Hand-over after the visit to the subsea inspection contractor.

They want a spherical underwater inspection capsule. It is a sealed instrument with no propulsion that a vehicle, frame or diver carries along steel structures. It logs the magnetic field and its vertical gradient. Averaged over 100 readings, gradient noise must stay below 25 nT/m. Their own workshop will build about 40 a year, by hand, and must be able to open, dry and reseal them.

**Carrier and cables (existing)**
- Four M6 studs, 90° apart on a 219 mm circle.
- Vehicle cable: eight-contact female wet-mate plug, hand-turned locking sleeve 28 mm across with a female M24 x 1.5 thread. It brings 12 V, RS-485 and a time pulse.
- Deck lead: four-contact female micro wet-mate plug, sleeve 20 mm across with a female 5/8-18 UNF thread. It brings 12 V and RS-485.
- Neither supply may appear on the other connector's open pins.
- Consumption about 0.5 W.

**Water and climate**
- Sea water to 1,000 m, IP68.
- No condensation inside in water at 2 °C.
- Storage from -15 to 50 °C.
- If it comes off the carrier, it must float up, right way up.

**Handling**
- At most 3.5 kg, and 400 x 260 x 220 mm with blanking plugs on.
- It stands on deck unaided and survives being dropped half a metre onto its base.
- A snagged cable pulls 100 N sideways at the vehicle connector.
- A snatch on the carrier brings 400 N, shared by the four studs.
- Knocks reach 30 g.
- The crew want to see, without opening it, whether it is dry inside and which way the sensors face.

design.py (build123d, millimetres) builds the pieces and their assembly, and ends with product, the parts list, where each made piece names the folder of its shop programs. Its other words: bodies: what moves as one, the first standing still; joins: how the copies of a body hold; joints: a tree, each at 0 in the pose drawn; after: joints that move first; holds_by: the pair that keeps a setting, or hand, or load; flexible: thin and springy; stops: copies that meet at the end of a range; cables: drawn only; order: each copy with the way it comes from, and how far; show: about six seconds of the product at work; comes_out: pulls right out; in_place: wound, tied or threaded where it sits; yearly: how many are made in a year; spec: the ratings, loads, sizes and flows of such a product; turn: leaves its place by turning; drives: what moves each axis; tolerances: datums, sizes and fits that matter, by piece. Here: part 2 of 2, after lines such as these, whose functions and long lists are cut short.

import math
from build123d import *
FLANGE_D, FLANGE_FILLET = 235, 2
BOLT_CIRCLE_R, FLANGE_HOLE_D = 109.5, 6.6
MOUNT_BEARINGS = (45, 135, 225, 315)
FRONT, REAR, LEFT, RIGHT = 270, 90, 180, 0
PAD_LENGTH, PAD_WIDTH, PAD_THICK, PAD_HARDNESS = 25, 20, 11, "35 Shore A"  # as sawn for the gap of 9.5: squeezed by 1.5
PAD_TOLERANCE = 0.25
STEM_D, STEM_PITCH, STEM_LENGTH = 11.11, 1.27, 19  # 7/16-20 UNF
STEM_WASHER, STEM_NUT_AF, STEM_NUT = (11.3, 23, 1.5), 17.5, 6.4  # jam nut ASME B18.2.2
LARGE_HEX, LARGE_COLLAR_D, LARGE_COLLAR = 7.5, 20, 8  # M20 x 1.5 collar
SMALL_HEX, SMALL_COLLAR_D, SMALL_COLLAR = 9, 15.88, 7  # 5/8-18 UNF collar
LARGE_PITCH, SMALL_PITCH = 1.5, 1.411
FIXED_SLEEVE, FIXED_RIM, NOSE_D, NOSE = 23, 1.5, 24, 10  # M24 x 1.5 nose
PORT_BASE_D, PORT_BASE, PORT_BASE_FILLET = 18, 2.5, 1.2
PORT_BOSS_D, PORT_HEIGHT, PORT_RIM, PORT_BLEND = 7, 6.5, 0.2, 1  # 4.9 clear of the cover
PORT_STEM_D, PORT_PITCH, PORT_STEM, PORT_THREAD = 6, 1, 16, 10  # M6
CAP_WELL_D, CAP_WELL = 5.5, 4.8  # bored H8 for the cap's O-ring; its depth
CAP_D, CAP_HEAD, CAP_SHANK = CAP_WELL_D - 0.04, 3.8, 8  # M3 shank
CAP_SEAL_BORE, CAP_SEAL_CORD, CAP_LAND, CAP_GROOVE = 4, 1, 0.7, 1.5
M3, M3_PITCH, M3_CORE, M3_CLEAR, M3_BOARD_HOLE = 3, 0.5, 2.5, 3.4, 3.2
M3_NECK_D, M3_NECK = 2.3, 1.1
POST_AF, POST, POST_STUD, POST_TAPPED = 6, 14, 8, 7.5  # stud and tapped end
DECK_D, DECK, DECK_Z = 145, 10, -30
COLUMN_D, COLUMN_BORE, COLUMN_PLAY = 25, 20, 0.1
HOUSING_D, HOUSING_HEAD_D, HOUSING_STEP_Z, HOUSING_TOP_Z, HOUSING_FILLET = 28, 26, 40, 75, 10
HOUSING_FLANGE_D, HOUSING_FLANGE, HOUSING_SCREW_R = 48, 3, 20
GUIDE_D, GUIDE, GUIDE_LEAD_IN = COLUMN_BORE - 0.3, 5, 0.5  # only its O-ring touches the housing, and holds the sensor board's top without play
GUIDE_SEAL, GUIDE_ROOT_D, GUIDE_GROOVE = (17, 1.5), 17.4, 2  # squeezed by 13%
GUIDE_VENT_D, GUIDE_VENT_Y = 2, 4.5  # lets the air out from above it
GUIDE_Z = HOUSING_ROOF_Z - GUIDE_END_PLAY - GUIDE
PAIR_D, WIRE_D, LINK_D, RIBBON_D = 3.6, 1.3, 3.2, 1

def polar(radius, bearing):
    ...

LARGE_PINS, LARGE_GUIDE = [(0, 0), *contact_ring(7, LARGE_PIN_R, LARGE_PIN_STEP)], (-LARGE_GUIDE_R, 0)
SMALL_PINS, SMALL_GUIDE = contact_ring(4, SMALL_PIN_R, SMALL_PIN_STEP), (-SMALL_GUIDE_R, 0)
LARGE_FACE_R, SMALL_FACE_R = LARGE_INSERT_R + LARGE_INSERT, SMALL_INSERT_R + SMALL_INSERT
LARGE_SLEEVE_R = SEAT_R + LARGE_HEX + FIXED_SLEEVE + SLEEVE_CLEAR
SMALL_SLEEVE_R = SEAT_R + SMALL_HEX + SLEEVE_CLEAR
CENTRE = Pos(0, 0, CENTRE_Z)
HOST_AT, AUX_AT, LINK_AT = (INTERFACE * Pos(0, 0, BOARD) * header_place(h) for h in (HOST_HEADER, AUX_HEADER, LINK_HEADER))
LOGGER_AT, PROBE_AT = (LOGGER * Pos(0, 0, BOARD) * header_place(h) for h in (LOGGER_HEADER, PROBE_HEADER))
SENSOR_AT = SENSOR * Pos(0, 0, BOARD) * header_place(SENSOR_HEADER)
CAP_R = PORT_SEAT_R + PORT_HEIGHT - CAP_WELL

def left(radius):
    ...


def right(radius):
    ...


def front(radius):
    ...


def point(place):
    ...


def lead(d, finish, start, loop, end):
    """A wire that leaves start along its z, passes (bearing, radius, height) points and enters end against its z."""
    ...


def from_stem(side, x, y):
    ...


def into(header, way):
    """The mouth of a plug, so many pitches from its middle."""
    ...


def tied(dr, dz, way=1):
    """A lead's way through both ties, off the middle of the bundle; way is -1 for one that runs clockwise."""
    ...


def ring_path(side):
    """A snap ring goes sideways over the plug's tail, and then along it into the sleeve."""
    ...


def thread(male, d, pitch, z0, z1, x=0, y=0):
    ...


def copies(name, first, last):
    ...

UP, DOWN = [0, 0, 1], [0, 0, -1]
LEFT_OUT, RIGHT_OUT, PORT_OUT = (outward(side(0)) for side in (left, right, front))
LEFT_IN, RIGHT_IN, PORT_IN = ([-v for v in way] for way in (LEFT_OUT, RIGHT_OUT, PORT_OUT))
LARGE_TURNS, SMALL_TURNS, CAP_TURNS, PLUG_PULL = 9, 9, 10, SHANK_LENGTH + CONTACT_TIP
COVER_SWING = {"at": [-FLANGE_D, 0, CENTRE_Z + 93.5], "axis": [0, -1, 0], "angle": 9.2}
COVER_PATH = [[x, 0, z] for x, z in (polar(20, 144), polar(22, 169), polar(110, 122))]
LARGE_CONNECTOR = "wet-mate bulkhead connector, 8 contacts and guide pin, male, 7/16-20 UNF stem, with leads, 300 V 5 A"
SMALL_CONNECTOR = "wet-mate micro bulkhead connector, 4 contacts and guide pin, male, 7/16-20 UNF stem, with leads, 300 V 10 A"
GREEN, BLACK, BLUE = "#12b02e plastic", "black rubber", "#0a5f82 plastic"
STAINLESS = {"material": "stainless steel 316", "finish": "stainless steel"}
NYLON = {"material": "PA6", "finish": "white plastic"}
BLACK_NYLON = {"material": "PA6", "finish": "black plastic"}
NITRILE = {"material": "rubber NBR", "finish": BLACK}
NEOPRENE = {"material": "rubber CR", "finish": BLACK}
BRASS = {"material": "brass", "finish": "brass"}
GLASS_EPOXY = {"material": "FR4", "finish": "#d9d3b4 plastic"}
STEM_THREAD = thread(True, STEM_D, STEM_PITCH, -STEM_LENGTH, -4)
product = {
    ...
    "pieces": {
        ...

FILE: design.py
        "Butyl strip": {"bought": "butyl sealing tape 32 x 1.2", "material": "rubber", "finish": BLACK, "grams": 15},
        "Tape band": {"bought": "PVC corrosion protection tape 40 mm, two turns", "material": "PVC", "finish": "black plastic", "grams": 18, "flexible": True},
        "Flange bolt": {"bought": "ISO4017 M6x25", **STAINLESS},
        "Flange nut": {"bought": "ISO4032 M6", **STAINLESS},  # 1 N m; no thread lock, which would crack the cover
        "Flange washer": {"bought": "plastic washer M6, 6.4 x 15 x 1.5, nylon", **NYLON},
        "Stem O-ring": {"bought": "ORING 12.42x1.78", **NITRILE},
        "Port O-ring": {"bought": "ORING 11.5x1.5", **NITRILE},
        "Cap O-ring": {"bought": "ORING 4x1", **NITRILE},
        "Guide O-ring": {"bought": "ORING 17x1.5", **NITRILE},  # greased, so that it slides as the housing grows with heat
        "Stem washer": {"bought": "insulating washer 11.3 x 23 x 1.5, glass-epoxy G10", **GLASS_EPOXY},
        "Stem disc spring": {"bought": "disc spring DIN 2093 A, 22.5 x 11.2 x 1.25, stainless A4", **STAINLESS},
        "Stem nut": {"bought": "jam nut 7/16-20 UNF, hexagon 17.5, 6.4 thick, brass", **BRASS, "threads": [thread(False, STEM_D, STEM_PITCH, 0, STEM_NUT)]},  # 2.8 N m, thread lock
        "Port washer": {"bought": "insulating washer 6.4 x 13 x 1.5, glass-epoxy G10", **GLASS_EPOXY},
        "Port disc spring": {"bought": "disc spring DIN 2093 A, 12.5 x 6.2 x 0.7, stainless A4", **STAINLESS},
        "Port nut": {"bought": "ISO4032 M6", "material": "brass", "finish": "nickel"},  # 0.6 N m, thread lock
        "Large connector": {"bought": LARGE_CONNECTOR, **BRASS, "threads": [STEM_THREAD, thread(True, LARGE_COLLAR_D, LARGE_PITCH, LARGE_HEX, LARGE_HEX + LARGE_COLLAR)]},
        "Large insert": {"bought": LARGE_CONNECTOR, **NEOPRENE},
        "Large contact": {"bought": LARGE_CONNECTOR, "material": "brass", "finish": "gold"},
        "Large guide pin": {"bought": LARGE_CONNECTOR, **STAINLESS},
        "Small connector": {"bought": SMALL_CONNECTOR, **BRASS, "threads": [STEM_THREAD, thread(True, SMALL_COLLAR_D, SMALL_PITCH, SMALL_HEX, SMALL_HEX + SMALL_COLLAR)]},
        "Small insert": {"bought": SMALL_CONNECTOR, **NEOPRENE},
        "Small contact": {"bought": SMALL_CONNECTOR, "material": "brass", "finish": "gold"},
        "Small guide pin": {"bought": SMALL_CONNECTOR, **STAINLESS},
        "Fixed sleeve": {"bought": "connector locking sleeve, male, M24x1.5", "material": "acetal (POM)", "finish": GREEN,
                         "threads": [thread(False, LARGE_COLLAR_D, LARGE_PITCH, 0, LARGE_COLLAR + 2), thread(True, NOSE_D, LARGE_PITCH, FIXED_SLEEVE, FIXED_SLEEVE + NOSE)]},
        "Large sleeve": {"bought": "connector locking sleeve, female, M24x1.5", "material": "acetal (POM)", "finish": GREEN, "threads": [thread(False, NOSE_D, LARGE_PITCH, 0, NOSE + 1)]},
        "Small sleeve": {"bought": "micro connector locking sleeve, female, 5/8-18 UNF", "material": "acetal (POM)", "finish": GREEN, "threads": [thread(False, SMALL_COLLAR_D, SMALL_PITCH, 0, SMALL_COLLAR + 1)]},
        "Large snap ring": {"bought": "flat snap ring for a locking sleeve, 21.2 x 15.6 x 1.5, acetal", "material": "acetal (POM)", "finish": "black plastic", "flexible": True},
        "Small snap ring": {"bought": "flat snap ring for a micro locking sleeve, 15.2 x 10.6 x 1.5, acetal", "material": "acetal (POM)", "finish": "black plastic", "flexible": True},
        "Large blanking plug": {"bought": "rubber dummy plug for wet-mate connector, 8 sockets and guide hole", **NEOPRENE},
        "Small blanking plug": {"bought": "rubber dummy plug for wet-mate micro connector, 4 sockets and guide hole", **NEOPRENE},
        "Post": {"bought": "male-female hexagon standoff M3 x 14 + 8, 6 across flats, brass, blackened", "material": "brass", "finish": "#26282a paint",
                 "threads": [thread(True, M3, M3_PITCH, -M3_NECK, -POST_STUD), thread(False, M3, M3_PITCH, POST, POST - POST_TAPPED)]},  # 0.2 N m; the studs in the bottom mass are set with epoxy
        "Deck screw": {"bought": "ISO7045 M3x16", **BLACK_NYLON},  # 0.1 N m on all nylon screws and nuts
        "Housing screw": {"bought": "ISO7045 M3x10", **BLACK_NYLON},
        "Clip screw": {"bought": "ISO7045 M3x10", **BLACK_NYLON},
        "Board nut": {"bought": "ISO4032 M3", **BLACK_NYLON},
        "Host header": {"bought": "JST PH header B8B-PH-K, 2 A", **NYLON},
        "Aux header": {"bought": "JST PH header B4B-PH-K, 2 A", **NYLON},
        "Link header": {"bought": "JST PH header B6B-PH-K, 2 A", **NYLON},
        "Sensor header": {"bought": "JST PH header B5B-PH-K, 2 A", **NYLON},
        "Host lead plug": {"bought": "JST PH crimp housing PHR-8", **NYLON},
        "Aux lead plug": {"bought": "JST PH crimp housing PHR-4", **NYLON},
        "Link lead plug": {"bought": "JST PH crimp housing PHR-6", **NYLON},
        "Sensor lead plug": {"bought": "JST PH crimp housing PHR-5", **NYLON},
        "Desiccant": {"bought": "molecular sieve 4A sachet 10 g", "material": "fabric", "finish": "white fabric", "grams": 10.5},
        "Ballast": {"bought": "epoxy casting resin, grey, filled with 1 mm zirconia beads to 4 g/cm3", "material": "resin", "finish": "#76908a plastic", "grams": 87},
        "Bundle tie": {"bought": "cable tie 2.5 x 100, nylon, 80 N, round a bundle", **NYLON, "flexible": True},
    },
    "bodies": {
        "frame": [],
        "large plug": ["Large blanking plug-1"],
        "large sleeve": ["Large sleeve-1", "Large snap ring-1"],
        "small plug": ["Small blanking plug-1"],
        "small sleeve": ["Small sleeve-1", "Small snap ring-1"],
        "port cap": ["Port cap-1", "Cap O-ring-1"],
    },
    "joins": [
        *([pad, "Lower cover-1", "glue"] for pad in copies("Pad", 1, 4)),  # solvent-free polyurethane adhesive
        *([pad, "Upper cover-1", "glue"] for pad in copies("Pad", 5, 8)),
        ["Foot buffer-1", "Lower cover-1", "glue"],  # the same adhesive, over the whole face; the buffer is roughened and primed first
        # The tapes only seal the seam: the halves are clamped by their vacuum, 640 N at 0.3 bar
        *([tape, glass, "glue"] for tape in ("Butyl strip-1", "Tape band-1") for glass in ("Lower glass-1", "Upper glass-1")),
        ["Bottom mass-1", "Lower glass-1", "glue"],  # bedded in two-part silicone
        *([name, "Bottom mass-1", "glue"] for name in ("Lower cylinder-1", "Ballast-1")),  # epoxy
        *(["Sensor board-1", seat, "glue"] for seat in ("Bottom mass-1", "Board guide-1")),  # slow epoxy, which cures with the housing over the guide
        *([name, "Interface board-1", "solder"] for name in ("Host header-1", "Aux header-1", "Link header-1")),
        *([name, "Logger board-1", "solder"] for name in ("Link header-2", "Sensor header-1")),
        ["Sensor header-2", "Sensor board-1", "solder"],
        # The plugs hold by a friction lock and pull out by hand
        *([f"{kind} lead plug-{k}", f"{kind} header-{k}", "press"] for kind, k in (("Host", 1), ("Aux", 1), ("Link", 1), ("Link", 2), ("Sensor", 1), ("Sensor", 2))),
        *([tie, "Deck-1", "tie"] for tie in copies("Bundle tie", 1, 2)),
    ],
    "joints": [
        # A sleeve leaves its thread after five to seven turns; the rest of its range is a straight pull
        {"name": "large plug", "type": "slide", "on": "frame", "moves": "large plug", "at": point(left(LARGE_FACE_R)), "axis": LEFT_OUT, "range": [0, PLUG_PULL],
         "after": {"large sleeve": 360 * LARGE_TURNS}, "comes_out": True, "holds_by": ["Large blanking plug-1", "Large insert-1"]},
        {"name": "large sleeve", "type": "screw", "on": "frame", "moves": "large sleeve", "at": point(left(LARGE_SLEEVE_R)), "axis": LEFT_OUT, "pitch": LARGE_PITCH,
         "range": [0, 360 * LARGE_TURNS], "comes_out": True},
        {"name": "small plug", "type": "slide", "on": "frame", "moves": "small plug", "at": point(right(SMALL_FACE_R)), "axis": RIGHT_OUT, "range": [0, PLUG_PULL],
         "after": {"small sleeve": 360 * SMALL_TURNS}, "comes_out": True, "holds_by": ["Small blanking plug-1", "Small insert-1"]},
        {"name": "small sleeve", "type": "screw", "on": "frame", "moves": "small sleeve", "at": point(right(SMALL_SLEEVE_R)), "axis": RIGHT_OUT, "pitch": SMALL_PITCH,
         "range": [0, 360 * SMALL_TURNS], "comes_out": True},
        # Ten turns open the port; with the upper cover off, six more take the cap right out
        {"name": "port cap", "type": "screw", "on": "frame", "moves": "port cap", "at": point(front(CAP_R)), "axis": PORT_OUT, "pitch": M3_PITCH, "range": [0, 360 * CAP_TURNS]},
    ],
    "stops": [
        {"joint": "large plug", "at": 0, "between": ["Large blanking plug-1", "Large insert-1"]},
        {"joint": "small plug", "at": 0, "between": ["Small blanking plug-1", "Small insert-1"]},
        {"joint": "port cap", "at": 0, "between": ["Port cap-1", "Port body-1"]},
    ],
    "drives": [],  # no axis has a motor: sleeves, plugs and cap are worked by hand on deck
    # 12 V rail, 45 mA, laid out for 0.5 A: from the vehicle by the large connector to the host header, or from a deck lead by the small connector to the aux header.
    #   Each inlet has its own fuse and series diode, so that neither puts volts on the other's pins.
    #   Plus and return run twisted in one blue jacket from each connector, and so make no field at the sensors; on the interface board each return lies under its feed.
    # 3.3 V rail, 70 mA at most: from the interface board's regulator to its line chips, by the link lead to the logger, and by the sensor lead to both magnetometers.
    # Clock back-up, 3 V, 2 uA: a rechargeable cell on the logger, charged from the 3.3 V rail.
    # RS-485 data: the second blue twisted pair from each connector to the interface board's transceiver.
    # Time pulse: white and green, side by side, with no steady current. Red and orange are the large connector's spare ways, parked in the host plug.
    "cables": [
        lead(WIRE_D, "red plastic", from_stem(left, -3, -1), [(192, 48, 35), (213, 46, 47), (240, 48, 56), (270, 47, 57), (305, 51, 54), (335, 50, 53), (5, 48, 51), (29, 57, 30), (48, 64, -3), *tied(0.7, 4), (132, 62, -4), (153, 59, 14)], into(HOST_AT, 3.5)),
        lead(WIRE_D, "orange plastic", from_stem(left, -3, 1), [(193, 49, 33), (214, 47, 45), (240, 49, 54), (270, 49, 56), (305, 52, 52), (335, 51, 51), (5, 47, 49), (29, 55, 31), (46, 62, -3), *tied(-0.7, 4), (135, 60, -1), (155, 57, 16)], into(HOST_AT, 2.5)),
        lead(WIRE_D, "white plastic", from_stem(left, 3, -1), [(194, 49, 23), (215, 60, 22), (245, 66, 27), (275, 67, 29), (305, 67, 28), (335, 68, 19), (5, 64, 12), (32, 64, -9), (48, 64, -18), *tied(0.7, -4), (135, 64, -17), (157, 64, 3), (174, 66, 13)], into(HOST_AT, -2.5)),
        lead(WIRE_D, "#12806a plastic", from_stem(left, 3, 1), [(196, 51, 21), (216, 60, 20), (245, 66, 25), (275, 67, 27), (305, 67, 26), (335, 68, 17), (5, 62, 11), (32, 62, -9), (47, 62, -18), *tied(-0.7, -4), (134, 61, -17), (156, 64, 4), (176, 64, 14)], into(HOST_AT, -3.5)),
        lead(PAIR_D, BLUE, from_stem(left, 0, 1.9), [(204, 41, 29), (237, 45, 44), (270, 45, 52), (305, 54, 46), (335, 62, 36), (2, 69, 20), (29, 68, 5), (45, 60, -8), *tied(1.9, 1.9), (138, 63, -4), (150, 63, 15), (167, 58, 19)], into(HOST_AT, 1)),
        lead(PAIR_D, BLUE, from_stem(left, 0, -1.9), [(200, 37, 27), (235, 40, 41), (270, 44, 48), (305, 53, 42), (335, 63, 29), (2, 68, 16), (28, 69, -2), (44, 61, -13), *tied(1.9, -1.9), (138, 59, -11), (155, 69, 14), (172, 62, 20)], into(HOST_AT, -1)),
        lead(PAIR_D, BLUE, from_stem(right, 0, -1.9), [(340, 43, 28), (305, 54, 37), (270, 52, 44), (225, 55, 43), (185, 48, 50), (155, 49, 33), (137, 57, -1), *tied(-1.9, 1.9, -1), (50, 56, -5), (21, 55, 21)], into(AUX_AT, -1)),
        lead(PAIR_D, BLUE, from_stem(right, 0, 1.9), [(344, 39, 25), (305, 50, 34), (270, 48, 42), (225, 52, 40), (186, 45, 48), (157, 45, 31), (135, 54, -10), *tied(-1.9, -1.9, -1), (48, 56, -12), (17, 51, 21)], into(AUX_AT, 1)),
        lead(LINK_D, "grey plastic", into(LINK_AT, 0), [(202, 27, 11), (170, 25, 18), (117, 36, 14), (92, 48, -2)], into(LOGGER_AT, 0)),
        *(lead(RIBBON_D, "grey plastic", into(SENSOR_AT, way), [(REAR - 5.7 * way, 20, -37), (REAR - 4 * way, 29, -32)], into(PROBE_AT, way)) for way in range(-2, 3)),
    ],
    "order": [
        {"put": ["Lower cover-1"]},
        {"put": ["Foot buffer-1"], "from": UP, "travel": 95},
        {"put": copies("Pad", 1, 4), "from": UP, "travel": 80},
        {"group": "sphere", "steps": [
            {"put": ["Lower glass-1"]},
            {"group": "stack", "steps": [
                {"put": ["Bottom mass-1"]},
                {"put": ["Ballast-1"], "in_place": "poured"},
                {"put": ["Lower cylinder-1"], "from": UP, "travel": 20},
                {"put": copies("Post", 1, 4), "from": UP, "travel": 20},
                {"group": "probe", "steps": [
                    {"put": ["Sensor board-1"]},
                    {"put": ["Sensor header-2"], "from": [0, 1, 0], "travel": 10},
                    {"put": ["Sensor lead plug-2"], "from": [0, 1, 0], "travel": 10},
                    {"put": ["Board guide-1"], "from": UP, "travel": 10},
                    {"put": ["Guide O-ring-1"], "from": UP, "travel": 10}]},
                {"group": "logger", "steps": [
                    {"put": ["Logger board-1"]},
                    {"put": ["Link header-2", "Sensor header-1"], "from": UP, "travel": 10}]},
                {"put": ["@logger"], "from": UP, "travel": 30},
                {"put": copies("Post", 5, 8), "from": UP, "travel": 20},
                {"put": ["@probe"], "from": UP, "travel": 45},
                {"put": ["Link lead plug-2", "Sensor lead plug-1"], "from": UP, "travel": 20},
                {"group": "deck", "steps": [
                    {"put": ["Deck-1"]},
                    {"put": ["Sensor housing-1"], "from": DOWN, "travel": 115},
                    {"put": copies("Housing screw", 1, 4), "from": DOWN, "travel": 20},
                    {"put": copies("Post", 9, 12), "from": UP, "travel": 20},
                    {"put": copies("Deck screw", 5, 8), "from": DOWN, "travel": 25},
                    {"put": ["Sachet clip-1"], "from": UP, "travel": 20},
                    {"put": copies("Clip screw", 1, 2), "from": UP, "travel": 20},
                    {"put": copies("Bundle tie", 1, 2), "in_place": "tied"}]},  # threaded now, drawn tight once the leads lie in them
                {"put": ["@deck"], "from": UP, "travel": 110},
                {"put": copies("Deck screw", 1, 4), "from": UP, "travel": 25},
                {"group": "interface", "steps": [
                    {"put": ["Interface board-1"]},
                    {"put": ["Host header-1", "Aux header-1", "Link header-1"], "from": UP, "travel": 10}]},
                {"put": ["@interface"], "from": UP, "travel": 95},
                {"put": copies("Board nut", 1, 4), "from": UP, "travel": 15},
                {"put": ["Link lead plug-1"], "from": UP, "travel": 20}]},
            {"put": ["@stack"], "from": UP, "travel": 90},  # a bridge that lies on the lapped rim holds the sensor housing square until the silicone has cured; then all is dried for two days at 40 C
            {"group": "dome", "steps": [
                {"put": ["Upper glass-1"]},
                {"group": "port", "steps": [
                    {"put": ["Port body-1"]},
                    {"put": ["Port O-ring-1"], "from": PORT_IN, "travel": 25}]},
                {"put": ["@port"], "from": PORT_OUT, "travel": 25},
                {"put": ["Port washer-1"], "from": PORT_IN, "travel": 15},
                {"put": ["Port disc spring-1"], "from": PORT_IN, "travel": 15},
                {"put": ["Port nut-1"], "from": PORT_IN, "travel": 15},
                {"group": "large connector", "steps": [
                    {"put": ["Large connector-1", "Large insert-1", "Large guide pin-1", *copies("Large contact", 1, len(LARGE_PINS))]},
                    {"put": ["Stem O-ring-1"], "from": LEFT_IN, "travel": 25}]},
                {"put": ["@large connector"], "from": LEFT_OUT, "travel": 25},
                {"put": ["Stem washer-1"], "from": LEFT_IN, "travel": 15},
                {"put": ["Stem disc spring-1"], "from": LEFT_IN, "travel": 15},
                {"put": ["Stem nut-1"], "from": LEFT_IN, "travel": 15},
                {"group": "small connector", "steps": [
                    {"put": ["Small connector-1", "Small insert-1", "Small guide pin-1", *copies("Small contact", 1, len(SMALL_PINS))]},
                    {"put": ["Stem O-ring-2"], "from": RIGHT_IN, "travel": 25}]},
                {"put": ["@small connector"], "from": RIGHT_OUT, "travel": 25},
                {"put": ["Stem washer-2"], "from": RIGHT_IN, "travel": 15},
                {"put": ["Stem disc spring-2"], "from": RIGHT_IN, "travel": 15},
                {"put": ["Stem nut-2"], "from": RIGHT_IN, "travel": 15}]},
            {"put": ["Host lead plug-1", "Aux lead plug-1"], "from": UP, "travel": 20},
            {"put": ["Desiccant-1"], "from": UP, "travel": 30},  # last, fresh from its foil, and new at every opening
            {"put": ["@dome"], "from": UP, "travel": 90},
            {"group": "cap", "steps": [
                {"put": ["Port cap-1"]},
                {"put": ["Cap O-ring-1"], "from": PORT_IN, "travel": 15}]},  # stretched over the land

            {"put": ["@cap"], "from": PORT_OUT, "travel": 15},  # pumped down and refilled with dry nitrogen three times, then shut at 0.7 bar absolute
            {"put": ["Butyl strip-1"], "in_place": "wound"},
            {"put": ["Tape band-1"], "in_place": "wound"}]},
        {"put": ["@sphere"], "from": UP, "travel": 100},  # band level, the deck's notch in the middle of the rear flood hole; the sensors are calibrated with the cover shut
        {"group": "upper cover", "steps": [
            {"put": ["Upper cover-1"]},
            {"put": copies("Pad", 5, 8), "from": DOWN, "travel": 10}]},
        {"put": ["@upper cover"], "turn": COVER_SWING, "path": COVER_PATH},
        {"put": copies("Flange washer", 1, 4), "from": UP, "travel": 20},
        {"put": copies("Flange bolt", 1, 4), "from": UP, "travel": 35},
        {"put": copies("Flange washer", 5, 8), "from": DOWN, "travel": 20},
        {"put": copies("Flange nut", 1, 4), "from": DOWN, "travel": 20},
        {"put": ["Fixed sleeve-1"], "from": LEFT_OUT, "travel": 50},
        {"put": ["Large blanking plug-1"], "from": LEFT_OUT, "travel": 20},
        {"put": ["Large sleeve-1"], "from": LEFT_OUT, "travel": 95},
        {"put": ["Large snap ring-1"], "path": ring_path(left)},
        {"put": ["Small blanking plug-1"], "from": RIGHT_OUT, "travel": 20},
        {"put": ["Small sleeve-1"], "from": RIGHT_OUT, "travel": 115},
        {"put": ["Small snap ring-1"], "path": ring_path(right)},
    ],
    "show": [
        {"move": {"large sleeve": 360 * LARGE_TURNS, "small sleeve": 360 * SMALL_TURNS, "port cap": 360 * CAP_TURNS}, "seconds": 1.5},
        {"move": {"large plug": PLUG_PULL, "small plug": PLUG_PULL}, "seconds": 1},
        {"light": True, "seconds": 1},
        {"move": {"large plug": 0, "small plug": 0}, "seconds": 1},
        {"move": {"large sleeve": 0, "small sleeve": 0, "port cap": 0}, "seconds": 1.5},
    ],
    "tolerances": {
        "Pad": {"datums": [[0, 0, 0]], "features": [{"at": [0, 0, PAD_THICK], "place": PAD_TOLERANCE}]},
        "Sensor housing": {"general": "ISO 2768-mK", "datums": [[HOUSING_FLANGE_D / 2 - 1, 0, 0], [HOUSING_D / 2, 0, DECK / 2]],
                           "features": [{"at": [COLUMN_BORE / 2, 0, GUIDE_Z - DECK_Z], "size": "H8"}]},
        "Board guide": {"general": "ISO 2768-mK", "datums": [[0, -GUIDE_VENT_Y, 0], [GUIDE_D / 2, 0, 1]], "features": [{"at": [GUIDE_ROOT_D / 2, 0, GUIDE / 2], "size": "h9"}]},
        "Port body": {"general": "ISO 2768-fH", "datums": [[PORT_BASE_D / 2 - 0.5, 0, 0], [PORT_STEM_D / 2, 0, -3]],
                      "features": [{"at": [CAP_WELL_D / 2, 0, PORT_HEIGHT - CAP_WELL / 2], "size": "H8", "ra": 0.8}]},
        "Port cap": {"general": "ISO 2768-fH", "datums": [[CAP_SEAL_BORE / 2, 0, 0], [CAP_D / 2, 0, CAP_HEAD - 1]],
                     "features": [{"at": [CAP_D / 2, 0, CAP_HEAD - 1], "size": "h9"}, {"at": [CAP_SEAL_BORE / 2, 0, CAP_LAND + CAP_GROOVE / 2], "size": "h9", "ra": 0.8}]},
    },
    "spec": {"grams": 3100, "size": [360, FLANGE_D, 200], "volts": 12, "watts": 0.5, "ip": 68, "depth_m": 1000, "loads": [
        {"on": "Fixed sleeve-1", "newtons": 100, "way": [0, 1, 0], "at": point(left(LARGE_SLEEVE_R))},  # a snagged cable
        {"on": "Deck-1", "newtons": 100, "way": [1, 0, 0], "at": point(CENTRE * Pos(0, 0, DECK_Z + DECK))},  # a knock of 30 g on the inner stack
        {"on": "Upper cover-1", "newtons": 100, "way": DOWN, "at": point(CENTRE * Pos(*polar(BOLT_CIRCLE_R, MOUNT_BEARINGS[0])))},  # a snatch of 400 N, shared by the mounting holes
    ]},
}
